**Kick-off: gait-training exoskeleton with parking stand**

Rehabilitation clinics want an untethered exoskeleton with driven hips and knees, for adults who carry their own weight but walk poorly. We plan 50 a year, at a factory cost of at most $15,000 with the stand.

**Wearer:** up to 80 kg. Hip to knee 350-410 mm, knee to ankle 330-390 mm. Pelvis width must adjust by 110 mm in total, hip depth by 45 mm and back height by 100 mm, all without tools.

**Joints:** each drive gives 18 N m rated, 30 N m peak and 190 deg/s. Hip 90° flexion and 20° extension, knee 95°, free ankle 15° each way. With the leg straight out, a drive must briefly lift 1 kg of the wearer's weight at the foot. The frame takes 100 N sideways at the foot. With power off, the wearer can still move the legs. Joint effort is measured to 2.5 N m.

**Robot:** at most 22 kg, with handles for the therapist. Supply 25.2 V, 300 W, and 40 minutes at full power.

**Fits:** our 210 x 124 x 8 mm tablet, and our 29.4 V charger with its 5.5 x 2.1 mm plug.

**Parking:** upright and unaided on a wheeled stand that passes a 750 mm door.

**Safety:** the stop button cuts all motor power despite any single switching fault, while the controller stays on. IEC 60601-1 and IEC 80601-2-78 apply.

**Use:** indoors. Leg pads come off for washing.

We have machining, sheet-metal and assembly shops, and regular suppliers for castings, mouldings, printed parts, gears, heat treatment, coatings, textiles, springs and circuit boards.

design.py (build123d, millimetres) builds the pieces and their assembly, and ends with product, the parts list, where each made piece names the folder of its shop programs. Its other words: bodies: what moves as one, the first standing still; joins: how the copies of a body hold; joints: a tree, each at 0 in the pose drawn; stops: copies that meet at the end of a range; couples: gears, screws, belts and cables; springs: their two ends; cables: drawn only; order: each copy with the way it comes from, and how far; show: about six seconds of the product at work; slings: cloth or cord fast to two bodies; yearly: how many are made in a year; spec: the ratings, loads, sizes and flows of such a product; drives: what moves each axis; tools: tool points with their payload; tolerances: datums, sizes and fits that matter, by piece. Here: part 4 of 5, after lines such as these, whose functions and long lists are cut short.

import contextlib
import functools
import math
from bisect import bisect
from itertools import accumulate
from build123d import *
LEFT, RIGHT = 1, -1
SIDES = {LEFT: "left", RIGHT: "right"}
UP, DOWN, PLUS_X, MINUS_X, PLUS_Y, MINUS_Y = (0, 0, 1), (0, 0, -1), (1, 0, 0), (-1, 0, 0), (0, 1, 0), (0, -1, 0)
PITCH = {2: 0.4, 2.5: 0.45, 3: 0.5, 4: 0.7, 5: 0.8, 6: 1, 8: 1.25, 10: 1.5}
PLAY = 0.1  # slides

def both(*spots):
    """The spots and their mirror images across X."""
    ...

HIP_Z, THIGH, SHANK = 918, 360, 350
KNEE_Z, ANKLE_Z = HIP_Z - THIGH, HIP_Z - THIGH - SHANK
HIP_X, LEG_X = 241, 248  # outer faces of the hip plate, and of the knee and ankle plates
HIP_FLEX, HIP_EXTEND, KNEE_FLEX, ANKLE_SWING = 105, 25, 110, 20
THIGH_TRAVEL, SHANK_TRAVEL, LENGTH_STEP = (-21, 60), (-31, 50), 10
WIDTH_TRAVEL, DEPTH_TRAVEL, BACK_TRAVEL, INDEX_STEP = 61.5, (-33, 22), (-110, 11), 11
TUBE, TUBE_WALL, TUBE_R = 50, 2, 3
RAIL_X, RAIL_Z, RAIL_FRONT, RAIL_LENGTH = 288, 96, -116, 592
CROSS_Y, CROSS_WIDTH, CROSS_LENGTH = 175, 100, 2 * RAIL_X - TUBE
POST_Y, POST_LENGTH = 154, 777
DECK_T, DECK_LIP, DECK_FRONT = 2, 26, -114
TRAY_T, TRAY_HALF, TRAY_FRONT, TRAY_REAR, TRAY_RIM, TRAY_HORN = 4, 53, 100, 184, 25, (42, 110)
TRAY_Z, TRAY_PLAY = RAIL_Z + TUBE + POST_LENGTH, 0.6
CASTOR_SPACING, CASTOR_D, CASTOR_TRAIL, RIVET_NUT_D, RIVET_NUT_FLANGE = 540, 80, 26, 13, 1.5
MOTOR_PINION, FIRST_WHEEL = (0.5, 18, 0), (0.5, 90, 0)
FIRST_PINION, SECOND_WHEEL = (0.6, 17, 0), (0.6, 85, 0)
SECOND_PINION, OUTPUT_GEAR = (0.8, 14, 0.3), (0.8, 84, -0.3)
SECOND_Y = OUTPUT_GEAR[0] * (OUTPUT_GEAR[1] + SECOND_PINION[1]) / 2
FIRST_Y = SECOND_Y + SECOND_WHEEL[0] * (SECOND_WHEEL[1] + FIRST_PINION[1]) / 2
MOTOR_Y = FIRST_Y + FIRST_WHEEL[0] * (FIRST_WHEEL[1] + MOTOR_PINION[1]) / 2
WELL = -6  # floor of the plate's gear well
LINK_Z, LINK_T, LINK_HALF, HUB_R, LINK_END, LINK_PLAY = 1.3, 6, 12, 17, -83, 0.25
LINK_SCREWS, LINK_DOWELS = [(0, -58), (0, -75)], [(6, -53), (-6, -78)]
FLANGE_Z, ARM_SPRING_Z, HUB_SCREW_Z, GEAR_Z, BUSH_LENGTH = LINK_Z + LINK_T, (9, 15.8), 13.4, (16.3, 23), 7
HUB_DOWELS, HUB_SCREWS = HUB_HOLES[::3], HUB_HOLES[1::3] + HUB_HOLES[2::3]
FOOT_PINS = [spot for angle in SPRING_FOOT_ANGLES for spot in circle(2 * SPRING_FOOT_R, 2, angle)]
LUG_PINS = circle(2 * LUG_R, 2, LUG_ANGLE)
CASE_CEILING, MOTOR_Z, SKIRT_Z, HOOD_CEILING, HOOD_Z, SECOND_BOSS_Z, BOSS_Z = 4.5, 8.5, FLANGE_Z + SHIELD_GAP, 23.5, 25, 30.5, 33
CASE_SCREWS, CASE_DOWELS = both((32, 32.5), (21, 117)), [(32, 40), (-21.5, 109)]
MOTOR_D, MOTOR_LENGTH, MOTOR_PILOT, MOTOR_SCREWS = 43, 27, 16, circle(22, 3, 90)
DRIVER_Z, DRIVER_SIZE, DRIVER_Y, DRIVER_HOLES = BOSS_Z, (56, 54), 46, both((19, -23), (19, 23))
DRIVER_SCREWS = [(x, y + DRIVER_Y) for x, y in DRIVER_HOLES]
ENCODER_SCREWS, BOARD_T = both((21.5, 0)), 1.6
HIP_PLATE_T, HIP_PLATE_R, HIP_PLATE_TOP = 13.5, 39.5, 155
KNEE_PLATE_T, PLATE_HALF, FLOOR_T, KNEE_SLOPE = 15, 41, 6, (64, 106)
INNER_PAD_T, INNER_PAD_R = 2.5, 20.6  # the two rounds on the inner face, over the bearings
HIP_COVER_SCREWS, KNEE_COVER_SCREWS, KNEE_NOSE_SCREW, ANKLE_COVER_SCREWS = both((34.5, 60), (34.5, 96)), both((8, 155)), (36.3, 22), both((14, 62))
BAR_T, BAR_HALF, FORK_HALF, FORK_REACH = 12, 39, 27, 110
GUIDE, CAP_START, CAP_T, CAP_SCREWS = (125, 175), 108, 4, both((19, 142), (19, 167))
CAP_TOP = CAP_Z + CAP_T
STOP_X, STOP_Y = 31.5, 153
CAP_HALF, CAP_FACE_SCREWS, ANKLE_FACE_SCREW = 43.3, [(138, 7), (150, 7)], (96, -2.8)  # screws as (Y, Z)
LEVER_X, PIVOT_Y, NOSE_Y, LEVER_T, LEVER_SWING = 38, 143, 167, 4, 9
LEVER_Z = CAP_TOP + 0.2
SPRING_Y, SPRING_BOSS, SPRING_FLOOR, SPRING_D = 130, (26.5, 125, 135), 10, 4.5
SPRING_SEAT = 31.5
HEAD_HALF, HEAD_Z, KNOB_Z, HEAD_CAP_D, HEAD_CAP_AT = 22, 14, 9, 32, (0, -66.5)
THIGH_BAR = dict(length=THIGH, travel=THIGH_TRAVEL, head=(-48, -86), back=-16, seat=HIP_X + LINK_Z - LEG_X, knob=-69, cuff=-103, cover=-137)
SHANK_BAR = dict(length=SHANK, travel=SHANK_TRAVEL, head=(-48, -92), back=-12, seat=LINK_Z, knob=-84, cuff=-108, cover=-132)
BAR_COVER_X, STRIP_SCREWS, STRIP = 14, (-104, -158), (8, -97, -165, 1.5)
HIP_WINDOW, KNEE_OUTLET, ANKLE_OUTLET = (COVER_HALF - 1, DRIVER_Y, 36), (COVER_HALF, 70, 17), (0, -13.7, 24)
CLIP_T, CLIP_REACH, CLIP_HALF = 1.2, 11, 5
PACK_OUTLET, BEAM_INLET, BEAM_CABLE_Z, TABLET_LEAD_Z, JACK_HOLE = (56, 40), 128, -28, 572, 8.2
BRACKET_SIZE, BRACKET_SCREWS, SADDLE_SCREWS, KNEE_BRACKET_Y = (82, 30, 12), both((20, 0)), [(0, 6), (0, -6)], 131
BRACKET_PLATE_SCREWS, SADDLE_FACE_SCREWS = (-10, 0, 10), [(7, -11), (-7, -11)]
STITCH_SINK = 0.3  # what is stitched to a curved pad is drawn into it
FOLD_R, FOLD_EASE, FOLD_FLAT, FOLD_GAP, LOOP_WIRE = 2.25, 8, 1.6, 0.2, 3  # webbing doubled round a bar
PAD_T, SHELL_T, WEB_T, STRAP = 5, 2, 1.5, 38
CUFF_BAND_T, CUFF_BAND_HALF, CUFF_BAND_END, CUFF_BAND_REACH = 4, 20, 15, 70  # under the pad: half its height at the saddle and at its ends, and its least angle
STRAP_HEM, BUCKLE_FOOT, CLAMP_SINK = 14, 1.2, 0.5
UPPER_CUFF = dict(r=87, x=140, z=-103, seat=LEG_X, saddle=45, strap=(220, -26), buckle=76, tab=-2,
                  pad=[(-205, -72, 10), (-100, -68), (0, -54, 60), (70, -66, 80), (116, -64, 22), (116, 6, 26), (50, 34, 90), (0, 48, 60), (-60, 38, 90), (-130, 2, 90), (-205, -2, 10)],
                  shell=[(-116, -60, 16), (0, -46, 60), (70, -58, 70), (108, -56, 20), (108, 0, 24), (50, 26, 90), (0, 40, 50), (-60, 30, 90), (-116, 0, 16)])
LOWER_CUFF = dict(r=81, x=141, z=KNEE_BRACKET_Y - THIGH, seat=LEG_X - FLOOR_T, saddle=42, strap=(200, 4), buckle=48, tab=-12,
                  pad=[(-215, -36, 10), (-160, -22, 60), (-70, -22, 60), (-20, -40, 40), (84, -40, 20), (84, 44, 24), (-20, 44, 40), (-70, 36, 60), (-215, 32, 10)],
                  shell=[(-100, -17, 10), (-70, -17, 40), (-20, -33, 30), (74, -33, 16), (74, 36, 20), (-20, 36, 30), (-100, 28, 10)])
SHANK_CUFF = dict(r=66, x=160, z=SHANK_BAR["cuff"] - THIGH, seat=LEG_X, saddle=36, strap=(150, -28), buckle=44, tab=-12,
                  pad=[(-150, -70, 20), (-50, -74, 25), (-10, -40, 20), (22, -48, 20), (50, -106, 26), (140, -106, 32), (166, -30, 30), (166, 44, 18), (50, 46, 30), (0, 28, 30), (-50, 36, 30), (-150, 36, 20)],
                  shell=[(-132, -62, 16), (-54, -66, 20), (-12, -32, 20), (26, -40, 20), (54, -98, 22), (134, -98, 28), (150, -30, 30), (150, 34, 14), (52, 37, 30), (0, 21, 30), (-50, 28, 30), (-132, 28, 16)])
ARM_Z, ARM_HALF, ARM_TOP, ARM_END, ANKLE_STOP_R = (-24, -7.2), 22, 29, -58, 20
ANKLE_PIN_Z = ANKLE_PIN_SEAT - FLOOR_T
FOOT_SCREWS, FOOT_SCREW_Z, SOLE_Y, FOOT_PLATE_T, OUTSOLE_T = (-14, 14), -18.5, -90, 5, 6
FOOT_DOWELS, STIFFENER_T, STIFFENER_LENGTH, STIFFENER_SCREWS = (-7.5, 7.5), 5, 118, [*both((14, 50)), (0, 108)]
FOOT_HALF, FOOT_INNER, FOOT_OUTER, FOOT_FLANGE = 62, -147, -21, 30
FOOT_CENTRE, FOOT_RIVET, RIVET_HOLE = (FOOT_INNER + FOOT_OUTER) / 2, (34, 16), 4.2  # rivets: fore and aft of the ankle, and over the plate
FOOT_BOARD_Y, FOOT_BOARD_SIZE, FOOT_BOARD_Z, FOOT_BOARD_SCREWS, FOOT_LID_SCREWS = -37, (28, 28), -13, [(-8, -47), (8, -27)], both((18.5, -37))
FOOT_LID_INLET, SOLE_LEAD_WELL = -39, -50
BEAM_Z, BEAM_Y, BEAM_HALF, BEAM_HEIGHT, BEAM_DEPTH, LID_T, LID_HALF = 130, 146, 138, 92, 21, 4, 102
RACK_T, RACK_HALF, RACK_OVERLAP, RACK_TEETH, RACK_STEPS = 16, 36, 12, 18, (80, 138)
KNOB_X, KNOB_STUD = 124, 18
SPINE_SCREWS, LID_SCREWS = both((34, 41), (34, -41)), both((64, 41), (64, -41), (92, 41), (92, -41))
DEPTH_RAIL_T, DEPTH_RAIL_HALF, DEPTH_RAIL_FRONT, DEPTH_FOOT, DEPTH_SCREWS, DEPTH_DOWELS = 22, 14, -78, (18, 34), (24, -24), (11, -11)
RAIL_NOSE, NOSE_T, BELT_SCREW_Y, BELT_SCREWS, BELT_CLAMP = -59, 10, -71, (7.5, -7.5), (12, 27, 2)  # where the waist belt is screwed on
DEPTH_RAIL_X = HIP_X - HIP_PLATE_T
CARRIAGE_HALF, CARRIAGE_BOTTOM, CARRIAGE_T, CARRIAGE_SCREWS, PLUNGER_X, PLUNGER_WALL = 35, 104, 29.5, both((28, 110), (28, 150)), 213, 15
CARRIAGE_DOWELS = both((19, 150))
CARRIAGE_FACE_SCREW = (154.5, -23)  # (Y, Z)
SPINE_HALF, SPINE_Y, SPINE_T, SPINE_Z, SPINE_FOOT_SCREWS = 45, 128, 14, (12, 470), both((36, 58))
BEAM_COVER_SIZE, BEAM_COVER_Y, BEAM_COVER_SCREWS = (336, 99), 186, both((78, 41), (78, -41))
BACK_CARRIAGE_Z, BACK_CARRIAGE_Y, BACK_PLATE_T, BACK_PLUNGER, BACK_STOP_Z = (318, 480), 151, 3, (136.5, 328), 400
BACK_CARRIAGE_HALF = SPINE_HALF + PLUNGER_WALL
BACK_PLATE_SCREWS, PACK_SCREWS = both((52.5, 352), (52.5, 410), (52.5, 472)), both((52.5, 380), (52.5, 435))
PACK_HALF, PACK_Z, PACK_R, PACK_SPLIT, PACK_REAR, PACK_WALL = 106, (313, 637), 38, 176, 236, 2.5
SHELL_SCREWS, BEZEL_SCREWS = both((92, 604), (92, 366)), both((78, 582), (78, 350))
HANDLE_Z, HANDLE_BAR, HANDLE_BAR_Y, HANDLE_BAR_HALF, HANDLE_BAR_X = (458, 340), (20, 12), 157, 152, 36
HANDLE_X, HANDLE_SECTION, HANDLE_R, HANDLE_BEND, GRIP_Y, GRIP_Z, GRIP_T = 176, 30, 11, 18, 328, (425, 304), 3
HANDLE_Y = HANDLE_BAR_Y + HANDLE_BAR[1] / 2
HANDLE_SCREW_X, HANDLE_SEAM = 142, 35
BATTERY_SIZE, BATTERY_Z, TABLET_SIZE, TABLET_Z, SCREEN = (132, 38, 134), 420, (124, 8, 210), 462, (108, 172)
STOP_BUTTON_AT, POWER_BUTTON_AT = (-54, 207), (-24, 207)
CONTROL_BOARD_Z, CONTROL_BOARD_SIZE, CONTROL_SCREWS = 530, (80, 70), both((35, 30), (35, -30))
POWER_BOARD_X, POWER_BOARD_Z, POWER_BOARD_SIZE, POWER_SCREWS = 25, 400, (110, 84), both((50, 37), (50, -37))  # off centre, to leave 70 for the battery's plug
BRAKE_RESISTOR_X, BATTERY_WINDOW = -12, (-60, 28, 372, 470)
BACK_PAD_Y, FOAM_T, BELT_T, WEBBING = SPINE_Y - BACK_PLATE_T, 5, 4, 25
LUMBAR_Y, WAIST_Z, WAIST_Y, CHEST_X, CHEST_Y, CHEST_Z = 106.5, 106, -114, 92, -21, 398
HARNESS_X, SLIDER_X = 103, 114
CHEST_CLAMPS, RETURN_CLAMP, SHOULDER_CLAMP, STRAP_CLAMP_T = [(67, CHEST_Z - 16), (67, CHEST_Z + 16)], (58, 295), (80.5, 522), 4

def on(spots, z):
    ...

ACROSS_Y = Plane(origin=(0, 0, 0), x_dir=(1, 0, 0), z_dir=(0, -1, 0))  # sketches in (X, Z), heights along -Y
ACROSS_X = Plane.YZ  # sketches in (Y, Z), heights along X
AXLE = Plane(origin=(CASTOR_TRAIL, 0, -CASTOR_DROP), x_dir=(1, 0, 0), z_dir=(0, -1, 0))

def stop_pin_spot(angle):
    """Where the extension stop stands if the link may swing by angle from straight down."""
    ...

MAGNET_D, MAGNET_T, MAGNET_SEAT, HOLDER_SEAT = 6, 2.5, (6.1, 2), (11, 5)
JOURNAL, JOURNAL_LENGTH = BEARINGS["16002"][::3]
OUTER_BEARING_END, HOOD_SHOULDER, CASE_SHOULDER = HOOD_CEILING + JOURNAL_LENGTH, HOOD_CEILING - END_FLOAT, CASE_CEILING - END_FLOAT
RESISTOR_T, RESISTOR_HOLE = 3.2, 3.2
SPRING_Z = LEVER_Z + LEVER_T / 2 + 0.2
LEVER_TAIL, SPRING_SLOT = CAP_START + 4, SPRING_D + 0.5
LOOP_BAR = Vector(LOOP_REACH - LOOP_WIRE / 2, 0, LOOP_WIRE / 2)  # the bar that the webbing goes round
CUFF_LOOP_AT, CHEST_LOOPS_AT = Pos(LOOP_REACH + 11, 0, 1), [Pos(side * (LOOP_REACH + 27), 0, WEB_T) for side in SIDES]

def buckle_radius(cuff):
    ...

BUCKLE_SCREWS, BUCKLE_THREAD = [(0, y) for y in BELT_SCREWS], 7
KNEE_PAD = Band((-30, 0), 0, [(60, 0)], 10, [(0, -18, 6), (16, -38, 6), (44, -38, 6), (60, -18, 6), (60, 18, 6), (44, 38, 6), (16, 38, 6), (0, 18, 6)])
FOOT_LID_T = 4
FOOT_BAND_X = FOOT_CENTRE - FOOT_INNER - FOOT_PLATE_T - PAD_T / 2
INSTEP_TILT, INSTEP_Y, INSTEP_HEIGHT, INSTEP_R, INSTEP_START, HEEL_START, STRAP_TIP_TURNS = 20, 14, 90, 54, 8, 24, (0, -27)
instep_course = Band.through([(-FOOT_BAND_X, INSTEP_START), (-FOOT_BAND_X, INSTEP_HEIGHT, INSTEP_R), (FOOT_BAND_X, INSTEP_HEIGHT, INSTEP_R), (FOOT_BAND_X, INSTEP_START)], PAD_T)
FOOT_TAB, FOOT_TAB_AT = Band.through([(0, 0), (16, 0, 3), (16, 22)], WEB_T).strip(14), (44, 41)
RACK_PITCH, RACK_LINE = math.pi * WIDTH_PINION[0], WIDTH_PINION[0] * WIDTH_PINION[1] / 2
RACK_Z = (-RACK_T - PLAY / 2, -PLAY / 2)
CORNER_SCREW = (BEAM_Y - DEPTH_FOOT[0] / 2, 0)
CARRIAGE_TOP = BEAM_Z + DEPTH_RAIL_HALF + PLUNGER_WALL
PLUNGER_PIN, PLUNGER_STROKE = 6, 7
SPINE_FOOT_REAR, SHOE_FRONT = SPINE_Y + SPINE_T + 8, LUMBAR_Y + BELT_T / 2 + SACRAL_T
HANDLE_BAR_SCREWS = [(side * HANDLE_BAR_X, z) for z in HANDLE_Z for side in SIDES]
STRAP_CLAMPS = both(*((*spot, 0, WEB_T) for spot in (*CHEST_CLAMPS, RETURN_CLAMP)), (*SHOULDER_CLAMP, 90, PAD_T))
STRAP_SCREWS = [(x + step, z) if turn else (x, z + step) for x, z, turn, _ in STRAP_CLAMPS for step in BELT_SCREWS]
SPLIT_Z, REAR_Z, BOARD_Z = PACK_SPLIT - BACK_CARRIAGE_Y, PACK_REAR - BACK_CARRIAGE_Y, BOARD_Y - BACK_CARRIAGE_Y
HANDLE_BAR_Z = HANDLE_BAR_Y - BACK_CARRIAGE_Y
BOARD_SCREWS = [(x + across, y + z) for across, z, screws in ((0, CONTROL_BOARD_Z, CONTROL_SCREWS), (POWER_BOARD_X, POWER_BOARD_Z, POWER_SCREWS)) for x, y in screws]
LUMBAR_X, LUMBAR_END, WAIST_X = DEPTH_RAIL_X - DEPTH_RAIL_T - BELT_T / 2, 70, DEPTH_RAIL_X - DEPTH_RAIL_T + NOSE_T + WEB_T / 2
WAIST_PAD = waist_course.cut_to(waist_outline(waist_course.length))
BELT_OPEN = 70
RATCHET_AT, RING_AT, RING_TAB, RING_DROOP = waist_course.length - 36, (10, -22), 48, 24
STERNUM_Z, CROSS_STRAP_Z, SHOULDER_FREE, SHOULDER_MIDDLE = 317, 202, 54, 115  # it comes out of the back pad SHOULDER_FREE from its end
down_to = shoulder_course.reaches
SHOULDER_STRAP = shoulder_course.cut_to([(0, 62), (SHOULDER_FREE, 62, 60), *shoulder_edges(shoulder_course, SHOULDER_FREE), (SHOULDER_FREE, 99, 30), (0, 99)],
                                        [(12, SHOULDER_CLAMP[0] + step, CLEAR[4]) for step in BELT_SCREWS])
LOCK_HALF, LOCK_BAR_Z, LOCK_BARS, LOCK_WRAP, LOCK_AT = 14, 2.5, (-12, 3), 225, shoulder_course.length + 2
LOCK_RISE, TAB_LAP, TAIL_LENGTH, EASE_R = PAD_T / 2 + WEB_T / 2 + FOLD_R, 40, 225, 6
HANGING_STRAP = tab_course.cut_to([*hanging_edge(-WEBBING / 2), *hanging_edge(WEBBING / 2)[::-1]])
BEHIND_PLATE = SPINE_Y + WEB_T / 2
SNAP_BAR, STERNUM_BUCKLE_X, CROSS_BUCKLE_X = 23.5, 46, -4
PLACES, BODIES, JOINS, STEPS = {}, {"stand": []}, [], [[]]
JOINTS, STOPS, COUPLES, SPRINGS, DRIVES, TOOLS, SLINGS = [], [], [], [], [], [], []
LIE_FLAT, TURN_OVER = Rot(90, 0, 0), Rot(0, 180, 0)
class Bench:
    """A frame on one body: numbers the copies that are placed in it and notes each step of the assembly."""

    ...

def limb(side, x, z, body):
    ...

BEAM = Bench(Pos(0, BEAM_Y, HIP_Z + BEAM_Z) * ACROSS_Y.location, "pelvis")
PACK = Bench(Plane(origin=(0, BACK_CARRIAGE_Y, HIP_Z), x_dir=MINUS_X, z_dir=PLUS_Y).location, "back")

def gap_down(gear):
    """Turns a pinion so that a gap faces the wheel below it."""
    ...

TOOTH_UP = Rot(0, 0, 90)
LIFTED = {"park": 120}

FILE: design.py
def build_stand():
    stand = Bench(Location(), "stand")
    middle, rail_y = RAIL_Z + TUBE / 2, RAIL_FRONT + RAIL_LENGTH / 2
    cross = stand.put("Cross tube", Pos(0, CROSS_Y, middle) * ACROSS_X.location)
    rails = [stand.put("Stand rail", Pos(side * RAIL_X, rail_y, middle) * ACROSS_Y.location, way=(side, 0, 0), join=(cross, "weld")) for side in SIDES]  # MIG
    deck = stand.put("Deck", Pos(0, DECK_FRONT, RAIL_Z + TUBE_R), travel=80, join=(cross, "weld"))
    JOINS.extend([deck, rail, "weld"] for rail in rails)
    post = stand.put("Post", Pos(0, POST_Y, TRAY_Z - POST_LENGTH / 2), join=(cross, "weld"))
    tray = stand.put("Tray", Pos(0, TRAY_FRONT, TRAY_Z), join=(post, "weld"))
    for side, rail in zip(SIDES, rails):
        for end, word in ((-1, "front"), (1, "rear")):
            name, at = f"{SIDES[side]} {word} castor", (side * RAIL_X, rail_y + end * CASTOR_SPACING / 2, RAIL_Z)
            stand.put("Rivet nut", Pos(at), way=DOWN, join=(rail, "crimp"))
            stem = Bench(Pos(at) * Pos(0, 0, -RIVET_NUT_FLANGE) * Rot(0, 0, -15 if (side, end) == (RIGHT, -1) else 0), "stand")
            swivel, wheels = stem.on(name), stem.on(name + " wheels")
            stem.step([stem.place("Castor stem"), swivel.place("Castor body"), swivel.place("Castor pedal"), wheels.place("Castor wheels", AXLE.location),
                       wheels.place("Castor hub", AXLE.location), wheels.place("Castor hub", AXLE.location * TURN_OVER)], DOWN)
            stem.joint(name + " swivel", "hinge", swivel.body, (0, 0, -15), UP)
            swivel.joint(name + " axle", "hinge", wheels.body, AXLE.origin, PLUS_Y)
            stand.put("Tube cap", Plane(origin=(side * RAIL_X, rail_y + end * RAIL_LENGTH / 2, middle), x_dir=PLUS_X, z_dir=(0, end, 0)).location, way=(0, end, 0), join=(rail, "press"))
    return tray


def driver_place(side):
    """The driver is turned round on the right leg, so that its bus sockets face the rear on both."""
    return Pos(0, DRIVER_Y, DRIVER_Z) * Rot(0, 0, 90 - 90 * side)


def build_drive(case_bench, side, name, plate, output_body, axis, span, stop_spot):
    """Fills a hip or knee plate with its gear train, and closes it with the case, the motor and the electronics."""
    b, out = case_bench, case_bench.on(output_body)
    second, first, rotor = (b.on(f"{name} {word}") for word in ("second shaft", "first shaft", "rotor"))
    b.bearing("16002", (0, 0), WELL - JOURNAL_LENGTH, UP, plate, out.body)
    b.bearing("626", (0, SECOND_Y), 2 * WELL, UP, plate, second.body)
    b.bearing("684", (0, FIRST_Y), WELL - 4, UP, plate, first.body)
    b.fit("ISO2338 3x16", on(CASE_DOWELS, -6), UP, join=(plate, "press"))  # they find the case before the journals do
    b.fit("ISO8734 6x20", on([stop_spot], FLANGE_Z - 20), UP, join=(plate, "press"))
    with b.group(second.body):
        second_shaft = second.put("Second shaft", Pos(0, SECOND_Y) * gap_down(SECOND_PINION))
        second_wheel = second.put("Second wheel", Pos(0, SECOND_Y) * TOOTH_UP, way=DOWN, join=(second_shaft, "press"))
    with b.group(first.body):
        first_shaft = first.put("First shaft", Pos(0, FIRST_Y) * gap_down(FIRST_PINION))
        first_wheel = first.put("First wheel", Pos(0, FIRST_Y) * TOOTH_UP, join=(first_shaft, "press"))
    with b.group(f"{name} output"):
        link = out.put("Output link", Pos(0, 0, LINK_Z))
        shield = b.put("Gear shield", way=PLUS_Y)
        shaft = out.put("Output shaft")
        out.fit("ISO2338 4x14", on(HUB_DOWELS, ARM_SPRING_Z[1] - 14), UP, join=(link, "press"))
        with out.group(f"{name} spring"):
            spring = out.put("Drive spring")
            out.fit("ISO2338 5x10", on(LUG_PINS, ARM_SPRING_Z[0]), UP, join=(spring, "press"))
            pins = out.fit("ISO2338 4x14", on(FOOT_PINS, ARM_SPRING_Z[0]), UP, join=(spring, "press"))  # each takes 420 N at most
        out.fit("ISO7380 M4x12", on(HUB_SCREWS, HUB_SCREW_Z), UP)
        with out.group(f"{name} output gear"):
            gear = out.put("Output gear")
            out.put("Gear bush", join=(gear, "press"))
        JOINS.extend([pin, gear, "glue"] for pin in pins)  # a push fit in ground holes, with retaining compound
        holder = out.put("Magnet holder", Pos(0, 0, OUTER_BEARING_END - HOLDER_SEAT[1]), join=(shaft, "glue"))
        out.put("Encoder magnet", Pos(0, 0, OUTER_BEARING_END - MAGNET_SEAT[1]), join=(holder, "glue"))  # magnetised across its diameter
    JOINS.append([shield, plate, "glue"])  # bedded in flange sealant
    with b.group(f"{name} case"):
        case = b.put("Gear case")
        b.bearing("16002", (0, 0), HOOD_CEILING, DOWN, case, out.body)
        b.bearing("626", (0, SECOND_Y), HOOD_CEILING, DOWN, case, second.body)
        b.bearing("683", (0, FIRST_Y), CASE_CEILING, DOWN, case, first.body)
        with b.group(f"{name} motor"):
            motor = [b.place("Motor stator", Pos(0, MOTOR_Y, MOTOR_Z)), rotor.place("Motor rotor", Pos(0, MOTOR_Y, MOTOR_Z) * gap_down(MOTOR_PINION))]
            b.step(motor)
            pinion = rotor.put("Motor pinion", Pos(0, MOTOR_Y) * gap_down(MOTOR_PINION), way=DOWN, join=(motor[1], "glue"))  # on its flat, with retaining compound
        b.fit("ISO10642 M3x8", [(x, y + MOTOR_Y, CASE_CEILING) for x, y in MOTOR_SCREWS], DOWN)
    b.fit("ISO4762 M4x14", on(CASE_SCREWS, MOTOR_Z), UP)
    b.put("Joint encoder", Pos(0, 0, BOSS_Z))
    b.fit("ISO7380 M2.5x6", on(ENCODER_SCREWS, BOSS_Z + BOARD_T), UP)
    b.put("Driver board", driver_place(side))
    b.fit("ISO7380 M2.5x6", on(DRIVER_SCREWS, DRIVER_Z + BOARD_T), UP)
    b.joint(name, "hinge", out.body, (0, 0, LINK_Z), axis, range=span)
    driver = name
    for bench, y, small, large, copies in ((second, SECOND_Y, SECOND_PINION, OUTPUT_GEAR, [second_shaft, gear]), (first, FIRST_Y, FIRST_PINION, SECOND_WHEEL, [first_shaft, second_wheel]),
                                           (rotor, MOTOR_Y, MOTOR_PINION, FIRST_WHEEL, [pinion, first_wheel])):
        b.joint(bench.body, "hinge", bench.body, (0, y, LINK_Z), axis)
        COUPLES.append({"follows": bench.body, "drive": driver, "ratio": -large[1] / small[1], "between": copies})
        driver = bench.body
    DRIVES.append({"joint": name, "by": motor, "rated": 18, "peak": 30, "speed": 190, "brake": False})


def build_bar(b, piece, sizes):
    """Dowels and screws a forked bar to its output link."""
    seat, cap = sizes["seat"], sizes["back"] - STRIP[3]
    with b.group(f"{b.body} bar", way=DOWN):
        bar = b.put(piece)
        b.fit("ISO2338 4x14", on(LINK_DOWELS, seat + LINK_T - 14), UP, join=(bar, "press"))
        b.put("Head cap", Pos(*HEAD_CAP_AT, cap), way=DOWN)
        b.fit("ISO7380 M3x6", on([HEAD_CAP_AT], cap), DOWN)
    b.fit("ISO4762 M5x16", on(LINK_SCREWS, seat + LINK_T), UP)
    return bar


def build_guide(guide, upper, side, name, bar, travel):
    """Closes a guide round the fork above it, and adds the latch to its front edge."""
    front, lever = -side, guide.on(f"{name} latch")
    facing = Pos(0, 0, LEVER_Z + LEVER_T / 2) * (TURN_OVER if front < 0 else Location())
    with guide.group(f"{name} guide cap"):
        cap = guide.put("Guide cap")
        pins = guide.fit("ISO2338 3x6", on(both((STOP_X, STOP_Y)), CAP_TOP - 6), UP, way=DOWN, join=(cap, "press"))
        spring = guide.put("Latch spring", Plane(origin=(front * SPRING_FLOOR, SPRING_Y, SPRING_Z), z_dir=(front, 0, 0)).location, way=(front, 0, 0))
        guide.fit("ISO7380 M3x4", [(front * CAP_HALF, *spot) for spot in CAP_FACE_SCREWS], (front, 0, 0))
    guide.fit("ISO7380 M4x12", on(CAP_SCREWS, CAP_TOP), UP)
    with guide.group(lever.body, travel=30):
        latch = lever.put("Latch lever", facing)
        nose = lever.fit("ISO2338 4x20", [(front * LEVER_X, NOSE_Y, LEVER_Z + LEVER_T - 20)], UP, way=DOWN, join=(latch, "press"))
        lever.put(f"Latch button {SIDES[side]}", Pos(0, LEVER_TAIL + 8, LEVER_Z + LEVER_T / 2), way=MINUS_Y, join=(latch, "glue"))
    guide.put("Latch pivot", Pos(front * LEVER_X, PIVOT_Y, CAP_TOP))  # with thread locker
    guide.joint(lever.body, "hinge", lever.body, (front * LEVER_X, PIVOT_Y, LEVER_Z), (0, 0, -front), range=[0, LEVER_SWING])
    STOPS.extend([{"joint": lever.body, "at": 0, "between": [nose, bar]}, {"joint": lever.body, "at": LEVER_SWING, "between": [latch, cap]}])
    SPRINGS.append({"copy": spring, "from": [guide.body, guide.point(front * SPRING_FLOOR, SPRING_Y, SPRING_Z)], "to": [lever.body, guide.point(front * SPRING_SEAT, SPRING_Y, SPRING_Z)]})
    guide.on(upper).joint(f"{name} length", "slide", guide.body, (0, sum(GUIDE) / 2, BAR_T / 2), MINUS_Y, range=list(travel), holds_by=[nose, bar], after={**LIFTED, lever.body: LEVER_SWING})
    STOPS.extend({"joint": f"{name} length", "at": end, "between": [pins[0], bar]} for end in travel)


def build_cuff(body, side, name, cuff, plate=False):
    z, r = HIP_Z + cuff["z"], cuff["r"]
    b, world = limb(side, cuff["seat"], z, body), Bench(Location(), body)
    b.put("Cuff bracket", way=DOWN)
    b.fit("ISO4762 M4x16", on(BRACKET_SCREWS, 4.5 - BRACKET_SIZE[2]), DOWN)
    if plate:
        end = (-side * BRACKET_SIZE[0] / 2, 0, -5)
        b.put("Bracket plate", Plane(origin=end, x_dir=(0, 0, side), z_dir=(-side, 0, 0)).location, way=(-side, 0, 0))
        b.fit("ISO7380 M3x6", [(end[0] - side * STRIP[3], y, end[2]) for y in BRACKET_PLATE_SCREWS], (-side, 0, 0))
    ring = Plane(origin=(side * cuff["x"], 0, z), x_dir=(side, 0, 0), z_dir=(0, 0, -side)).location
    b.put(f"{name} saddle", Pos(0, 0, -BRACKET_SIZE[2]), way=DOWN)
    if cuff is SHANK_CUFF:
        b.fit("ISO7380 M3x4", [(-side * cuff["saddle"], y, depth - BRACKET_SIZE[2]) for y, depth in SADDLE_FACE_SCREWS], (-side, 0, 0))
    with b.group(f"{SIDES[side]} {name.lower()}", way=DOWN, travel=30):
        shell = world.put(f"{name} shell {SIDES[side]}", ring)
        world.sew(f"{name} binding {SIDES[side]}", ring, shell)
        band = world.put(f"{name} band", ring * Rot(90 + 90 * side, 0, 0), way=(-side, 0, 0), travel=15, join=(shell, "glue"))
    seat = math.sqrt((r - SHELL_T - CUFF_BAND_T) ** 2 - 3.8**2)  # a screw head bears on the band with its rim
    b.fit("ISO7380 M4x25", on(SADDLE_SCREWS, cuff["x"] + seat - cuff["seat"]), DOWN)

    def tangent(degrees, radius):
        c, s = math.cos(math.radians(degrees)), math.sin(math.radians(degrees))
        return Plane(origin=(side * (cuff["x"] + radius * c), -radius * s, z + cuff["strap"][1]), x_dir=(-side * s, -c, 0), z_dir=(side * c, -s, 0)).location

    at_buckle, at_root = Bench(tangent(cuff["buckle"], buckle_radius(cuff)), body), Bench(tangent(-cuff["buckle"], r), body)
    buckle, loop = at_buckle.place("Cuff buckle"), at_buckle.place("Cuff loop", CUFF_LOOP_AT)
    at_buckle.step([buckle, loop], travel=20)
    at_buckle.fit("ISO7380 M4x12", on(BUCKLE_SCREWS, seat - buckle_radius(cuff)), DOWN)
    strap = world.sew(f"{name} strap", Pos(0, 0, cuff["strap"][1]) * ring)
    at_root.sew("Strap hem", Pos(0, 0, WEB_T / 2) * LIE_FLAT, strap)
    at_root.put("Strap clamp", Pos(0, 0, 2 * WEB_T - CLAMP_SINK), travel=10)
    at_root.fit("ISO7380 M4x12", on(BUCKLE_SCREWS, seat - r), DOWN)
    JOINS.append([strap, loop, "linked"])
    world.sew(f"{name} pad {SIDES[side]}", ring, band, kind="glue")  # hook and loop: it peels off the screws for washing
    at_buckle.put("Pull tab", Pos(cuff["tab"], 0, 7 + WEB_T / 2) * LIE_FLAT, travel=20, join=(buckle, "sew"))

def build_foot(ankle, side):
    b = ankle.on(f"{SIDES[side]} foot")
    flat = Bench(Plane(origin=(side * LEG_X, 0, ANKLE_Z), x_dir=(0, side, 0), z_dir=UP).location, b.body)
    sole = Bench(Pos(side * (LEG_X + FOOT_CENTRE), 0, ANKLE_Z + SOLE_Y), b.body)
    with b.group(b.body, way=DOWN):
        arm = b.put("Ankle arm")
        b.put("Ankle bush", join=(arm, "press"))
        b.put("Foot board", Pos(0, FOOT_BOARD_Y, FOOT_BOARD_Z))
        b.fit("ISO7380 M2.5x6", on(FOOT_BOARD_SCREWS, FOOT_BOARD_Z + BOARD_T), UP)
        b.put("Foot board lid", Pos(0, 0, ARM_Z[1]))
        b.grommet("Lead grommet", (0, FOOT_LID_INLET, ARM_Z[1] + FOOT_LID_T), UP)
        b.fit("ISO7380 M2.5x10", on(FOOT_LID_SCREWS, ARM_Z[1] + FOOT_LID_T), UP)
        with flat.group(f"{SIDES[side]} foot block", way=DOWN):
            block = flat.put("Foot block")
            flat.fit("ISO2338 4x10", [(x, -FOOT_SCREW_Z, ARM_END - 5) for x in FOOT_DOWELS], UP, join=(block, "press"))
        with flat.group(f"{SIDES[side]} sole", way=DOWN):
            plate = flat.put("Foot plate", Pos(0, 0, SOLE_Y - FOOT_PLATE_T))
            flat.put("Sole stiffener", Pos(0, 0, SOLE_Y - FOOT_PLATE_T - STIFFENER_T), way=DOWN)
            flat.fit("ISO10642 M3x10", on(STIFFENER_SCREWS, SOLE_Y), UP)
            flat.put("Outsole", Pos(0, 0, SOLE_Y - FOOT_PLATE_T - OUTSOLE_T), way=DOWN, join=(plate, "glue"))
            flat.put("Sole sensor", Pos(0, -FOOT_CENTRE, SOLE_Y), join=(plate, "glue"))
            flat.put("Insole", Pos(0, 0, SOLE_Y), join=(plate, "glue"))
        flat.fit("ISO10642 M5x50", [(x, -FOOT_SCREW_Z, SOLE_Y - FOOT_PLATE_T - STIFFENER_T) for x in FOOT_SCREWS], DOWN)
    b.on(ankle.body).put("Ankle pin", Pos(0, 0, ANKLE_PIN_Z) * TURN_OVER, way=DOWN, travel=48)  # with thread locker
    instep = Pos(0, INSTEP_Y) * Rot(90 + INSTEP_TILT, 0, 0)
    sole.sew("Heel cup", Location(), plate, kind="glue")
    wings = {edge: sole.sew(f"Instep wing {word}", instep * Rot(0, 90 + 90 * edge, 0), plate, kind="glue") for edge, word in SIDES.items()}
    for face, way in ((FOOT_OUTER, MINUS_Y), (FOOT_INNER, PLUS_Y)):
        flat.fit("RIVET 4x10", both((FOOT_RIVET[0], -face, SOLE_Y + FOOT_RIVET[1])), way)
    flap = sole.sew("Instep flap", instep, wings[side])  # sewn to the outer wing; it closes on the inner one by hook and loop
    strap = sole.sew("Instep strap", instep, flap)
    over, crown = instep if side == RIGHT else instep * Pos(0, 0, 10) * TURN_OVER, Pos(FOOT_BAND_X - INSTEP_R, INSTEP_HEIGHT - INSTEP_R)
    for turn in STRAP_TIP_TURNS:
        sole.sew("Strap tip", over * crown * Rot(0, 0, turn) * crown.inverse(), strap)
    along, forward = FOOT_TAB_AT
    sole.sew("Foot tab", instep * instep_course.face(along if side == RIGHT else instep_course.length - along, forward, STITCH_SINK - (PAD_T + WEB_T) / 2) * ACROSS_X.location, wings[side])
    TOOLS.append({"on": plate, "at": sole.point(0, 0, 0), "payload_kg": 1})
    return arm


def build_leg(side):
    word, front = SIDES[side], -side
    hip, thigh = limb(side, HIP_X, HIP_Z, f"{word} hip housing"), limb(side, LEG_X, HIP_Z, f"{word} thigh")
    knee = limb(side, LEG_X, KNEE_Z, f"{word} knee housing")
    shank, ankle = knee.on(f"{word} shank"), limb(side, LEG_X, ANKLE_Z, f"{word} ankle housing")
    rear_stop, front_stop = stop_pin_spot(HIP_EXTEND), stop_pin_spot(0)

    hip_plate = hip.put("Hip plate")
    hip.fit("ISO2338 4x14", on(CARRIAGE_DOWELS, 7 - HIP_PLATE_T), DOWN, join=(hip_plate, "press"))
    build_drive(hip, side, f"{word} hip", hip_plate, thigh.body, (0, 0, -side), [-HIP_EXTEND, HIP_FLEX], (side * rear_stop[0], rear_stop[1]))
    thigh_bar = build_bar(thigh, "Thigh bar", THIGH_BAR)
    thigh.put("Wear strip", Plane(origin=(front * BAR_HALF, 0, BAR_T / 2), x_dir=(0, 0, side), z_dir=(front, 0, 0)).location, way=(front, 0, 0))
    thigh.fit("ISO7380 M3x6", [(front * (BAR_HALF + STRIP[3]), y, BAR_T / 2) for y in STRIP_SCREWS], (front, 0, 0))
    with knee.group(f"{word} knee drive", way=MINUS_Y, travel=130):
        knee_plate = knee.put("Knee plate")
        build_drive(knee, side, f"{word} knee", knee_plate, shank.body, (0, 0, side), [0, KNEE_FLEX], (front * front_stop[0], front_stop[1]))
    build_guide(knee, thigh.body, side, f"{word} thigh", thigh_bar, THIGH_TRAVEL)
    shank_bar = build_bar(shank, "Shank bar", SHANK_BAR)
    with ankle.group(f"{word} ankle plate", way=DOWN):
        plate = ankle.put("Ankle plate")
        stop = ankle.fit("ISO8734 6x20", [(0, ANKLE_STOP_R, ARM_Z[1] - 5)], UP, way=DOWN, join=(plate, "press"))
        ankle.fit("ISO7380 M3x4", [(front * PLATE_HALF, *ANKLE_FACE_SCREW)], (front, 0, 0))
    build_guide(ankle, shank.body, side, f"{word} shank", shank_bar, SHANK_TRAVEL)
    arm = build_foot(ankle, side)
    ankle.joint(f"{word} ankle", "hinge", f"{word} foot", (0, 0, ARM_Z[1] - 4), (0, 0, -side), range=[-ANKLE_SWING, ANKLE_SWING], holds_by="load", after=LIFTED)  # the wearer's foot moves it
    STOPS.extend({"joint": f"{word} ankle", "at": end, "between": [stop, arm]} for end in (-ANKLE_SWING, ANKLE_SWING))

    cover = hip.put(f"Hip cover {word}", travel=110)
    hip.fit("TAPPING 2.9x19", on(HIP_COVER_SCREWS, 3.5 - HIP_PLATE_T), DOWN)
    hip.put("Hip panel", join=(cover, "glue"))
    hip.grommet("Hip grommet", (side * HIP_WINDOW[0], *HIP_WINDOW[1:]), (side, 0, 0), PLUS_Y)
    cover = knee.put(f"Knee cover {word}", travel=80)
    knee.fit("TAPPING 2.9x19", [*on(KNEE_COVER_SCREWS, 12 - FLOOR_T), (front * KNEE_NOSE_SCREW[0], KNEE_NOSE_SCREW[1], 5 - KNEE_PLATE_T)], DOWN)
    knee.put("Knee panel", join=(cover, "glue"))
    knee.grommet("Lead grommet", (side * KNEE_OUTLET[0], *KNEE_OUTLET[1:]), (side, 0, 0))
    with ankle.group(f"{word} ankle cover"):
        ankle.put(f"Ankle cover {word}")
        ankle.grommet("Lead grommet", ANKLE_OUTLET, MINUS_Y)
    ankle.fit("TAPPING 2.9x16", on(ANKLE_COVER_SCREWS, -FLOOR_T), DOWN)
    for bench, piece, bar, way in ((thigh, "Bus clip", THIGH_BAR, -side), (shank, "Lead clip", SHANK_BAR, side)):
        bench.put(piece, Plane(origin=(side * HEAD_HALF, bar["knob"], KNOB_Z), x_dir=(0, 0, way), z_dir=(side, 0, 0)).location, way=(side, 0, 0), travel=30)
        bench.fit("ISO7380 M5x10", [(side * (HEAD_HALF + 2 * CLIP_T), bar["knob"], KNOB_Z)], (side, 0, 0))
    for bench, piece, bar, wings in ((thigh, "Thigh", THIGH_BAR, 0 if side == RIGHT else -40), (shank, "Shank", SHANK_BAR, 90 if side == RIGHT else 10)):
        bench.put(f"{piece} cover {word}", travel=80)
        bench.fit("TAPPING 2.9x19", on(both((BAR_COVER_X, bar["cover"])), 2.5), DOWN)
        bench.put("Wing knob", Plane(origin=(front * (HEAD_HALF + 2.5), bar["knob"], KNOB_Z), x_dir=(0, 0, side), z_dir=(front, 0, 0)).location * Rot(0, 0, wings), way=(front, 0, 0), travel=30)

    build_cuff(thigh.body, side, "Upper cuff", UPPER_CUFF)
    build_cuff(knee.body, side, "Lower cuff", LOWER_CUFF, plate=True)
    build_cuff(shank.body, side, "Shank cuff", SHANK_CUFF)
    if side == RIGHT:
        knee.put("Knee pad", Pos(0, 20, -KNEE_PLATE_T - INNER_PAD_T - KNEE_PAD.thickness / 2) * LIE_FLAT, way=DOWN, join=(knee_plate, "glue"))  # hook and loop


def build_plunger(bench, name, at, way):
    pin = bench.on(name)
    place = Plane(origin=at, z_dir=way).location
    copies = [bench.place("Plunger body", place), pin.place("Plunger pin", place)]
    bench.step(copies, way, 40)
    bench.joint(name, "slide", name, at, way, range=[0, PLUNGER_STROKE], holds_by=copies[::-1])  # its own spring keeps the pin in
    return copies[1]


def build_pelvis():
    b = BEAM
    spine_bench = Bench(Pos(0, SPINE_Y, HIP_Z) * ACROSS_Y.location, "pelvis")
    beam, pinion = b.put("Beam"), b.on("width pinion")
    wheel = pinion.put("Width pinion", TOOTH_UP)
    racks = {side: b.on(f"{SIDES[side]} arm").put("Rack bar", Rot(0, 0, 90 - 90 * side)) for side in SIDES}
    b.put("Beam lid")
    b.fit("ISO7380 M5x12", on(LID_SCREWS, LID_T), UP)
    spine = spine_bench.put("Spine")
    b.fit("ISO10642 M5x30", on(SPINE_SCREWS, LID_T + SPINE_T), UP)
    trunk = Bench(Pos(0, 0, HIP_Z), "pelvis")
    foot = trunk.put("Spine foot", way=DOWN, travel=80)
    trunk.fit("ISO7380 M5x20", [(x, SPINE_FOOT_REAR, z) for x, z in SPINE_FOOT_SCREWS], PLUS_Y)
    rails = {}
    for side, word in SIDES.items():
        turn = Pos(0, 0, HIP_Z + BEAM_Z) * Rot(0, 90 - 90 * side, 0)
        arm = Bench(turn * limb(LEFT, DEPTH_RAIL_X, 0, f"{word} arm").frame, f"{word} arm")
        arm.fit("ISO2338 5x24", [(BEAM_Y + PLAY / 2 + RACK_T, y, -DEPTH_RAIL_T / 2) for y in DEPTH_DOWELS], MINUS_X, way=PLUS_X, join=(racks[side], "press"))
        rails[side] = arm.put("Depth rail", way=MINUS_X)
        arm.fit("ISO4762 M6x20", [(BEAM_Y + PLAY / 2 + RACK_T - 6.5, y, -DEPTH_RAIL_T / 2) for y in DEPTH_SCREWS], PLUS_X)
        arm.put("Corner cover")
        arm.fit("ISO7380 M4x12", [(*CORNER_SCREW, 4)], UP)
    pointer = b.on("left arm").fit("ISO4026 M6x30", [(KNOB_X, 0, RACK_Z[1] - 34)], DOWN, join=(racks[LEFT], "glue"))  # thread locker
    b.put("Beam cover", way=DOWN)
    b.fit("ISO7380 M4x12", on(BEAM_COVER_SCREWS, -BEAM_DEPTH - 3), DOWN)
    knob = b.on("width knob").put("Width knob", Pos(-KNOB_X, 0, -BEAM_DEPTH) * TURN_OVER, way=DOWN)
    b.on("right arm").joint("width knob", "screw", "width knob", (-KNOB_X, 0, -BEAM_DEPTH), DOWN, pitch=PITCH[6], range=[0, 14 * 360], comes_out=True)  # half a turn frees the racks
    turn = math.degrees(WIDTH_TRAVEL / RACK_LINE)
    b.joint("width", "hinge", pinion.body, (0, 0, -RACK_T / 2), UP, range=[0, turn], holds_by=[knob, beam], after={"right belt": BELT_OPEN, "left belt": BELT_OPEN, "width knob": 180})
    for side, word in SIDES.items():
        b.joint(f"{word} width", "slide", f"{word} arm", (side * KNOB_X / 2, side * 24, -RACK_T / 2), (-side, 0, 0), range=[0, WIDTH_TRAVEL])
        COUPLES.append({"follows": f"{word} width", "drive": "width", "ratio": WIDTH_TRAVEL / turn, "between": [racks[side], wheel]})
    STOPS.extend({"joint": "width", "at": end, "between": [pointer, beam]} for end in (0, turn))
    return spine, foot, rails


def build_backpack(spine):
    b = Bench(Pos(0, SPINE_Y, HIP_Z) * ACROSS_Y.location, "back")
    pack, trunk = PACK, Bench(Pos(0, 0, HIP_Z), "back")
    with pack.group("backpack", travel=60):
        carriage = b.put("Back carriage")
        stop = b.fit("ISO2338 4x10", [(0, BACK_STOP_Z, -SPINE_T - 7.5)], UP, join=(carriage, "press"))
        pack.put("Pack front")
        pack.fit("ISO7380 M4x12", on(PACK_SCREWS, PACK_WALL), UP)
        pack.put("Handle bar", *(Pos(0, z, HANDLE_BAR_Z) for z in HANDLE_Z))
        pack.fit("ISO4762 M6x25", on(HANDLE_BAR_SCREWS, HANDLE_BAR_Z + HANDLE_BAR[1]), UP)
        pack.put("Brake resistor", Pos(BRAKE_RESISTOR_X, HANDLE_Z[1], HANDLE_BAR_Z + HANDLE_BAR[1]) * Rot(0, 0, -90))
        pack.fit("ISO7380 M3x10", [(BRAKE_RESISTOR_X, HANDLE_Z[1], HANDLE_BAR_Z + HANDLE_BAR[1] + RESISTOR_T)], UP)
        pack.put("Control board", Pos(0, CONTROL_BOARD_Z, BOARD_Z))
        pack.put("Power board", Pos(POWER_BOARD_X, POWER_BOARD_Z, BOARD_Z))
        pack.fit("TAPPING 2.9x9.5", on(BOARD_SCREWS, BOARD_Z + BOARD_T), UP)
        with pack.group("pack rear"):
            pack.put("Pack rear")
            for piece, (x, y) in (("Stop button", STOP_BUTTON_AT), ("Power button", POWER_BUTTON_AT)):
                trunk.put(piece, Pos(x, y, PACK_Z[1]))
                trunk.put("Button nut", Pos(x, y, PACK_Z[1] - PACK_WALL - 3), way=DOWN, travel=32)
            pack.put("Charge socket", Pos(0, PACK_Z[0], PACK_OUTLET[1]) * LIE_FLAT, way=MINUS_Y, travel=30)
            pack.put("Socket nut", Pos(0, PACK_Z[0] + PACK_WALL + 4, PACK_OUTLET[1]) * LIE_FLAT, way=PLUS_Y, travel=15)
            for side in SIDES:
                pack.grommet("Bus grommet", (side * PACK_OUTLET[0], PACK_Z[0], PACK_OUTLET[1]), MINUS_Y)
        pack.fit("TAPPING 2.9x16", on(SHELL_SCREWS, SPLIT_Z - 5), DOWN)
        pack.put("Battery", Pos(0, BATTERY_Z, REAR_Z))
        with pack.group("tablet cover"):
            pack.put("Tablet cover", Pos(0, 0, REAR_Z))
            pack.put("Tablet", Pos(0, TABLET_Z, REAR_Z), way=DOWN)
        pack.fit("TAPPING 2.9x16", on(BEZEL_SCREWS, REAR_Z + 5), UP)
        for side, word in SIDES.items():
            handle = trunk.put(f"Handle {word}", way=(side, 0, 0))
            trunk.fit("ISO7380 M4x12", [(side * HANDLE_SCREW_X, HANDLE_Y, z - HANDLE_SECTION / 2 + 2.5) for z in HANDLE_Z], DOWN)
            trunk.put(f"Handle pad {word}", way=DOWN, travel=25, join=(handle, "glue"))
            trunk.sew("Grip", Pos(side * HANDLE_X, GRIP_Y), handle, kind="glue")
    plate = b.put("Back plate")
    b.fit("ISO7380 M4x12", on(BACK_PLATE_SCREWS, BACK_PLATE_T), UP)
    pin = build_plunger(b, "back plunger", (BACK_CARRIAGE_HALF, BACK_PLUNGER[1], SPINE_Y - BACK_PLUNGER[0]), PLUS_X)
    b.on("pelvis").joint("back height", "slide", "back", (0, BACK_STOP_Z, -SPINE_T / 2), PLUS_Y, range=list(BACK_TRAVEL), holds_by=[pin, spine], after={"back plunger": PLUNGER_STROKE})
    STOPS.extend({"joint": "back height", "at": end, "between": [stop, spine]} for end in BACK_TRAVEL)
    return plate


def hang_leg(side, rail):
    word = SIDES[side]
    hip = limb(side, HIP_X, HIP_Z, f"{word} hip housing")
    with hip.group(f"{word} leg", travel=260):
        build_leg(side)
    with hip.group(f"{word} hip carriage", way=DOWN, travel=40):
        carriage = hip.put("Hip carriage")
        stop = hip.fit("ISO2338 4x10", [(0, BEAM_Z, -HIP_PLATE_T - CARRIAGE_T)], UP, join=(carriage, "press"))
        hip.fit("ISO7380 M3x4", [(-side * CARRIAGE_HALF, *CARRIAGE_FACE_SCREW)], (-side, 0, 0))
    hip.fit("ISO4762 M4x25", on(CARRIAGE_SCREWS, 14 - HIP_PLATE_T - CARRIAGE_T), DOWN, path=[[-side * 40, 0, 0], [0, -200, 0]])
    pin = build_plunger(hip, f"{word} depth plunger", (0, CARRIAGE_TOP, PLUNGER_X - HIP_X), PLUS_Y)
    hip.on(f"{word} arm").joint(f"{word} depth", "slide", hip.body, (0, BEAM_Z, -HIP_PLATE_T - DEPTH_RAIL_T / 2), (-side, 0, 0), range=list(DEPTH_TRAVEL), holds_by=[pin, rail],
                                after={f"{word} depth plunger": PLUNGER_STROKE})
    STOPS.extend({"joint": f"{word} depth", "at": end, "between": [stop, rail]} for end in DEPTH_TRAVEL)


def build_waist(shoe, rails):
    """The lumbar pad, and the belt, whose halves bend open at their clamps before the hips are set narrower."""
    belt, closure = Bench(Pos(0, 0, HIP_Z), "pelvis"), []
    belt.put("Sacral cushion", way=MINUS_Y, join=(shoe, "glue"))
    lumbar = belt.on("left arm").sew("Lumbar pad", Location(), *rails.values(), kind="glue")  # hook and loop at both ends
    SLINGS.append([lumbar, "left arm", "right arm"])
    for side, word in SIDES.items():
        arm, half, over = belt.on(f"{word} arm"), belt.on(f"{word} belt"), Pos(0, 0, WAIST_Z) * Rot(0, 90 - 90 * side, 0)
        strap = half.sew(f"Waist strap {word}", over)
        clamp = Bench(arm.frame * Plane(origin=(side * (WAIST_X + WEB_T / 2), BELT_SCREW_Y, BEAM_Z), x_dir=PLUS_Y, z_dir=(side, 0, 0)).location, arm.body)
        clamp.put("Belt clamp", travel=20)
        clamp.fit("ISO7380 M4x12", [(0, y, BELT_CLAMP[2]) for y in BELT_SCREWS], UP)
        waist = half.sew(f"Waist pad {word}", over, strap, kind="glue")  # hook and loop; it rides up on the upper cuff as the wearer sits
        binding = half.sew(f"Waist binding {word}", over, waist)
        at_ring = over * WAIST_PAD.face(RING_AT[0], side * RING_AT[1], STITCH_SINK - BELT_T / 2 - WEB_T) * Rot(0, 0, 180 - side * RING_DROOP) * Pos(RING_TAB - 8, 0, 0.5)
        tab = half.place("Ring tab", at_ring)
        half.step([tab, half.place("Hanger ring", at_ring)], (side, 0, 0), 40)
        JOINS.append([tab, binding, "sew"])
        closure.append(half.place("Ratchet buckle", over * WAIST_PAD.face(RATCHET_AT, 0, -BELT_T / 2)))
        JOINS.append([closure[-1], waist, "sew"])
        arm.joint(half.body, "hinge", half.body, (side * WAIST_X, DEPTH_RAIL_FRONT, BEAM_Z), (0, 0, side), range=[0, BELT_OPEN], flexes=strap, **({"after": {"right belt": BELT_OPEN}} if side == LEFT else {}))
    # The ladder strap stays in the left ratchet when the right one lets it go.
    belt.step([*closure, belt.on("left belt").place("Ladder strap", Pos(0, WAIST_Y - BELT_T / 2 - WEB_T, WAIST_Z) * LIE_FLAT)], MINUS_Y, 30)


def build_harness(back_plate):
    """Each strap that holds the trunk is clamped to the back plate; foam and pad only cushion."""
    back, plate = Bench(Pos(0, 0, HIP_Z), "back"), Bench(Pos(0, SPINE_Y, HIP_Z) * ACROSS_Y.location, "back")
    sagittal, shoulders, gussets, chest = ACROSS_X.location, {}, {}, {}
    on_webbing = LOOP_WIRE / 2 - LOCK_BAR_Z - STITCH_SINK
    for side, word in SIDES.items():
        over = Rot(0, 90 - 90 * side, 0)
        shoulders[side] = back.sew(f"Shoulder strap {word}", sagittal)
        gussets[side] = back.sew("Strap gusset", Pos(0, BEHIND_PLATE) * Rot(0, 0, 90 - 90 * side) * Pos(0, -BEHIND_PLATE))
        chest[side] = back.sew(f"Chest strap {word}", Pos(0, 0, CHEST_Z) * over)
    for side in SIDES:
        plate.put("Strap clamp", *(Pos(x, z, -web - STRAP_CLAMP_T) * Rot(0, 0, turn) for x, z, turn, web in STRAP_CLAMPS if x * side > 0), way=DOWN, travel=10)
    plate.fit("ISO7380 M4x12", on(STRAP_SCREWS, BACK_PLATE_T), UP)
    foam = back.sew("Back foam", Location(), back_plate, kind="glue")  # hook and loop
    pad = back.sew("Back pad", Location(), foam, kind="glue")
    back.put("Yoke", way=MINUS_Y, travel=20, join=(pad, "sew"))
    for side, word in SIDES.items():
        back.sew(f"Chest pad {word}", Pos(0, 0, CHEST_Z) * Rot(0, 90 - 90 * side, 0), chest[side])
    on_chest = Pos(0, CHEST_Y - PAD_T / 2, CHEST_Z) * LIE_FLAT
    loops = [back.place("Chest loop", on_chest * at) for at in CHEST_LOOPS_AT]
    back.step([back.place("Chest buckle", on_chest), *loops], in_place="threaded")
    JOINS.extend([loop, chest[side], "linked"] for side, loop in zip(SIDES, loops))
    for side, word in SIDES.items():
        back.sew(f"Shoulder binding {word}", sagittal * Pos(0, 0, side * SHOULDER_MIDDLE), shoulders[side])
        lock = Bench(back.frame * sagittal * SHOULDER_STRAP.face(LOCK_AT, side * HARNESS_X, LOCK_RISE - LOCK_BAR_Z), "back").put("Ladder lock", travel=20)
        webbing = back.sew(f"Hanging strap {word}", sagittal, shoulders[side], lock)  # folded round the lock's first bar, and box-stitched
        strap = back.sew("Return strap", sagittal * Pos(0, 0, side * HARNESS_X), gussets[side])  # its tail hangs free, and the hip brushes it aside when it is set narrow
        JOINS.append([strap, lock, "tie"])  # wound round the lock's middle bar, where the loaded part nips the tail
        slider = Bench(back.frame * sagittal * HANGING_STRAP.face(34, side * SLIDER_X, WEB_T / 2) * Pos(0, 0, on_webbing), "back")
        slider.put("Ladder lock", travel=20, join=(webbing, "sew"))  # the webbing goes through its slots
    twofold = 2 * WEB_T + FOLD_GAP
    for name, z, buckle_x, rings in (("Sternum", STERNUM_Z, STERNUM_BUCKLE_X, [("Strap slider", RIGHT, 86, WEB_T), ("Strap slider", LEFT, 86, twofold)]),
                                     ("Cross", CROSS_STRAP_Z, CROSS_BUCKLE_X, [("D-ring", LEFT, 71, twofold)])):
        across = Bench(back.frame * sagittal * SHOULDER_STRAP.face(down_to(z), 0, PAD_T / 2), "back")
        buckle = across.put("Snap buckle", Pos(0, buckle_x) * TOOTH_UP, travel=20)
        ends = {side: across.sew(f"{name} {end}", Pos(0, 0, WEB_T / 2) * ACROSS_X.location, shoulders[side]) for side, end in ((RIGHT, "strap"), (LEFT, "tab"))}
        JOINS.extend([end, buckle, "sew"] for end in ends.values())  # each is folded round a bar of the buckle
        for piece, side, x, height in rings:
            at = Pos(0, side * x, height + WEB_T - STITCH_SINK) * Rot(0, 0, 90 * side)
            ring = across.put(piece, at, travel=20)
            JOINS.append([across.sew("Ring keeper", at * Pos(-LOOP_BAR.X, 0, -WEB_T / 2) * LIE_FLAT, ends[side]), ring, "linked"])
    across.put("Ladder lock", Pos(0, 44, twofold + on_webbing) * TOOTH_UP, travel=20, join=(ends[LEFT], "sew"))


TRAY = build_stand()
with Bench(Location(), "stand").group("robot", travel=1100):
    SPINE, SPINE_FOOT, DEPTH_RAILS = build_pelvis()
    BACK_PLATE = build_backpack(SPINE)
    for leg in SIDES:
        hang_leg(leg, DEPTH_RAILS[leg])
    build_waist(SPINE_FOOT, DEPTH_RAILS)
    build_harness(BACK_PLATE)
Bench(Location(), "stand").joint("park", "slide", "pelvis", (0, POST_Y, TRAY_Z + TRAY_RIM / 2), UP, range=[0, LIFTED["park"]], comes_out=True, holds_by="hand")  # the robot is lifted out of the tray
STOPS.append({"joint": "park", "at": 0, "between": [SPINE_FOOT, TRAY]})


def copies(piece, shape):
    return [place * shape for place in PLACES[piece]]


# ---------------------------------------------------------------- The product

STEEL, GEAR_STEEL, ALUMINIUM, SHEET_ALUMINIUM, NYLON, CLOTH = "mild steel S235", "case-hardening steel 16MnCr5", "aluminium 6061-T6", "aluminium 5052-H32", "PA12", "fabric"
WHITE, CHARCOAL, PALE_GREY, BLACK_CLOTH = "white paint", "#33363b paint", "#9aa1a6 plastic", "#111114 fabric"
SLATE, TITANIUM_GREY, OLIVE = "#3b3f47 anodised", "#85837c anodised", "#4b4a45 anodised"
CASTOR, PLUNGER = "twin-wheel medical castor 80 with brake, M10 stem", "spring-loaded index plunger M10, pin 5"
CUFF_BUCKLE, CHEST_BUCKLE = "screw-on quick-release buckle with two M4 inserts and a wire loop for 38 mm webbing", "belt buckle with two wire loops for 64 mm webbing"
OUTPUT_BEARING, HANGER = "deep groove ball bearing 16002-2Z, 15 x 32 x 8", "triangular harness ring on a 25 mm webbing tab"
RATCHETS = "pair of ratchet buckles with toothed ladder strap 22 x 140"
MOTOR = "flat brushless DC motor 43 x 27, 24 V 70 W, 0.128 N m at 4860 rpm, with Hall sensors and incremental encoder, short shaft with a flat"


def folder(piece):
    return piece.lower().replace(" ", "_")


def made(piece, material, finish):
    return {piece: {"folder": folder(piece), "material": material, "finish": finish}}


def bought(piece, name, finish, **more):
    return {piece: {"bought": name, "finish": finish, **more}}


def thread(male, size, z0, z1, pitch=None, at=(0, 0)):
    return {"male": male, "d": size, "pitch": pitch or PITCH[size], "from": [*at, z0], "to": [*at, z1]}


PIECES = {
    **made("Stand rail", STEEL, WHITE),
    **made("Cross tube", STEEL, WHITE),
    **made("Post", STEEL, WHITE),
    **made("Deck", STEEL, WHITE),
    **made("Tray", STEEL, WHITE),
    **bought("Tube cap", "ribbed plug for 50 x 50 x 2 tube", PALE_GREY, material="HDPE", grams=11),
    **bought("Rivet nut", "rivet nut M10, flat head", "zinc steel", material="steel", grams=10, threads=[thread(False, 10, -RIVET_NUT_FLANGE, 16)]),
    **bought("Castor stem", CASTOR, PALE_GREY, grams=50, threads=[thread(True, 10, 0, 15)]),
    **bought("Castor body", CASTOR, "white plastic", grams=110),
    **bought("Castor pedal", CASTOR, PALE_GREY, grams=8),
    **bought("Castor wheels", CASTOR, "#8b9699 plastic", grams=130),
    **bought("Castor hub", CASTOR, "white plastic", grams=10),
    **made("Beam", ALUMINIUM, SLATE),
    **made("Rack bar", ALUMINIUM, SLATE),
    **made("Depth rail", ALUMINIUM, SLATE),
    **made("Hip carriage", ALUMINIUM, SLATE),
    **made("Spine", ALUMINIUM, SLATE),
    **made("Back carriage", ALUMINIUM, SLATE),
    **made("Handle bar", ALUMINIUM, SLATE),
    **made("Hip plate", ALUMINIUM, SLATE),
    **made("Knee plate", ALUMINIUM, SLATE),
    **made("Ankle plate", ALUMINIUM, SLATE),
    **made("Foot block", ALUMINIUM, SLATE),
    **made("Beam lid", SHEET_ALUMINIUM, SLATE),

    **made("Back plate", SHEET_ALUMINIUM, SLATE),
    **made("Foot plate", SHEET_ALUMINIUM, "aluminium"),
    **made("Width pinion", "brass C360", "brass"),
    **made("Belt clamp", SHEET_ALUMINIUM, SLATE),
    **made("Strap clamp", STEEL, "zinc steel"),
    **made("Beam cover", NYLON, WHITE),
    **made("Corner cover", NYLON, WHITE),
    **made("Pack rear", NYLON, WHITE),
    **made("Tablet cover", NYLON, WHITE),
    **made("Pack front", NYLON, "#6c7884 paint"),
    **made("Spine foot", NYLON, CHARCOAL),
    **made("Foot board lid", NYLON, "#4b4a45 paint"),
    **made("Handle left", NYLON, WHITE),
    **made("Handle right", NYLON, WHITE),
    **made("Handle pad left", NYLON, CHARCOAL),
    **made("Handle pad right", NYLON, CHARCOAL),
    **made("Grip", "rubber", "#2a2a2c rubber"),
    **bought("Width knob", "fluted hand knob 72 with long collar and M6 x 18 stud", "#3a3a3d plastic", material="PA6", grams=48, threads=[thread(True, 6, 0, -KNOB_STUD)]),
    **bought("Plunger body", PLUNGER, "stainless steel", grams=14, threads=[thread(True, 10, 0, 1 - PLUNGER_WALL)]),
    **bought("Plunger pin", PLUNGER, "#3a3a40 plastic", grams=14),
    **bought("Battery", "lithium-ion battery pack 7S3P 25.2 V 9 Ah, 25 A, with protection circuit, thermistor and a 200 mm XT60 lead", "black plastic", grams=1150),
    **bought("Tablet", "kiosk tablet computer 8 inch with Bluetooth, which starts when its USB 5 V comes on", "#dfe9ee plastic", grams=345),
    **bought("Stop button", "emergency stop switch 16 mm, latching, two normally closed contacts, 30 V 3 A", "#d8281e plastic", grams=18, threads=[thread(True, 16, 0, -12, 1)]),
    **bought("Power button", "latching push switch 16 mm, 30 V 3 A", "#2f8f6a plastic", grams=12, threads=[thread(True, 16, 0, -12, 1)]),
    **bought("Button nut", "panel nut M16 x 1", "zinc steel", grams=3, threads=[thread(False, 16, 0, 3, 1)]),
    **bought("Charge socket", "JACK 5.5x2.1", "nickel"),
    **bought("Socket nut", "ISO4035 M8x1", "zinc steel"),
    **bought("Brake resistor", "thick-film power resistor 10 ohm 100 W, TO-220, insulated", "black plastic", grams=3),
    **made("Control board", "FR4", "green"),
    **made("Power board", "FR4", "green"),
    **made("Driver board", "FR4", "green"),
    **made("Foot board", "FR4", "green"),
    **made("Gear case", ALUMINIUM, "aluminium"),
    **made("Output shaft", "alloy steel 42CrMo4", "blackened steel"),
    **made("Output gear", GEAR_STEEL, "steel"),
    **made("Second shaft", GEAR_STEEL, "steel"),
    **made("First shaft", GEAR_STEEL, "steel"),
    **made("Second wheel", GEAR_STEEL, "steel"),
    **made("First wheel", GEAR_STEEL, "steel"),
    **made("Motor pinion", GEAR_STEEL, "steel"),
    **made("Drive spring", "alloy steel 42CrMo4", "blackened steel"),
    **made("Gear shield", NYLON, "#33363b plastic"),
    **made("Magnet holder", "brass C360", "brass"),
    **made("Output link", "alloy steel 42CrMo4", "blackened steel"),  # plate that is hardened and tempered to 42 HRC before it is milled
    **bought("Gear bush", "PTFE-lined steel bush 17 x 19 x 7", "steel", material="steel", grams=3),
    **bought("Motor stator", MOTOR, "aluminium", grams=95, threads=[thread(False, 3, 0, 5, at=spot) for spot in MOTOR_SCREWS]),
    **bought("Motor rotor", MOTOR, "steel", grams=55),
    **bought("Joint encoder", "absolute magnetic encoder module 16 bit, SPI, 3.3 V", "#1d5c38 plastic", grams=2),
    **bought("Encoder magnet", "MAGNET 6x2.5", "nickel"),
    **bought("Bearing 16002 outer ring", OUTPUT_BEARING, "steel", material="steel", grams=18),
    **bought("Bearing 16002 inner ring", OUTPUT_BEARING, "steel", material="steel", grams=8),
    **bought("Bearing 626 outer ring", "BEARING 626", "steel"),
    **bought("Bearing 626 inner ring", "BEARING 626", "steel"),
    **bought("Bearing 684 outer ring", "BEARING 684", "steel"),
    **bought("Bearing 684 inner ring", "BEARING 684", "steel"),
    **bought("Bearing 683 outer ring", "BEARING 683", "steel"),
    **bought("Bearing 683 inner ring", "BEARING 683", "steel"),
    **made("Thigh bar", "aluminium 7075-T6", SLATE),
    **made("Shank bar", "aluminium 7075-T6", SLATE),
    **made("Wear strip", SHEET_ALUMINIUM, SLATE),
    **made("Head cap", SHEET_ALUMINIUM, SLATE),
    **made("Sole stiffener", "aluminium 7075-T6", SLATE),
    **made("Bracket plate", SHEET_ALUMINIUM, TITANIUM_GREY),
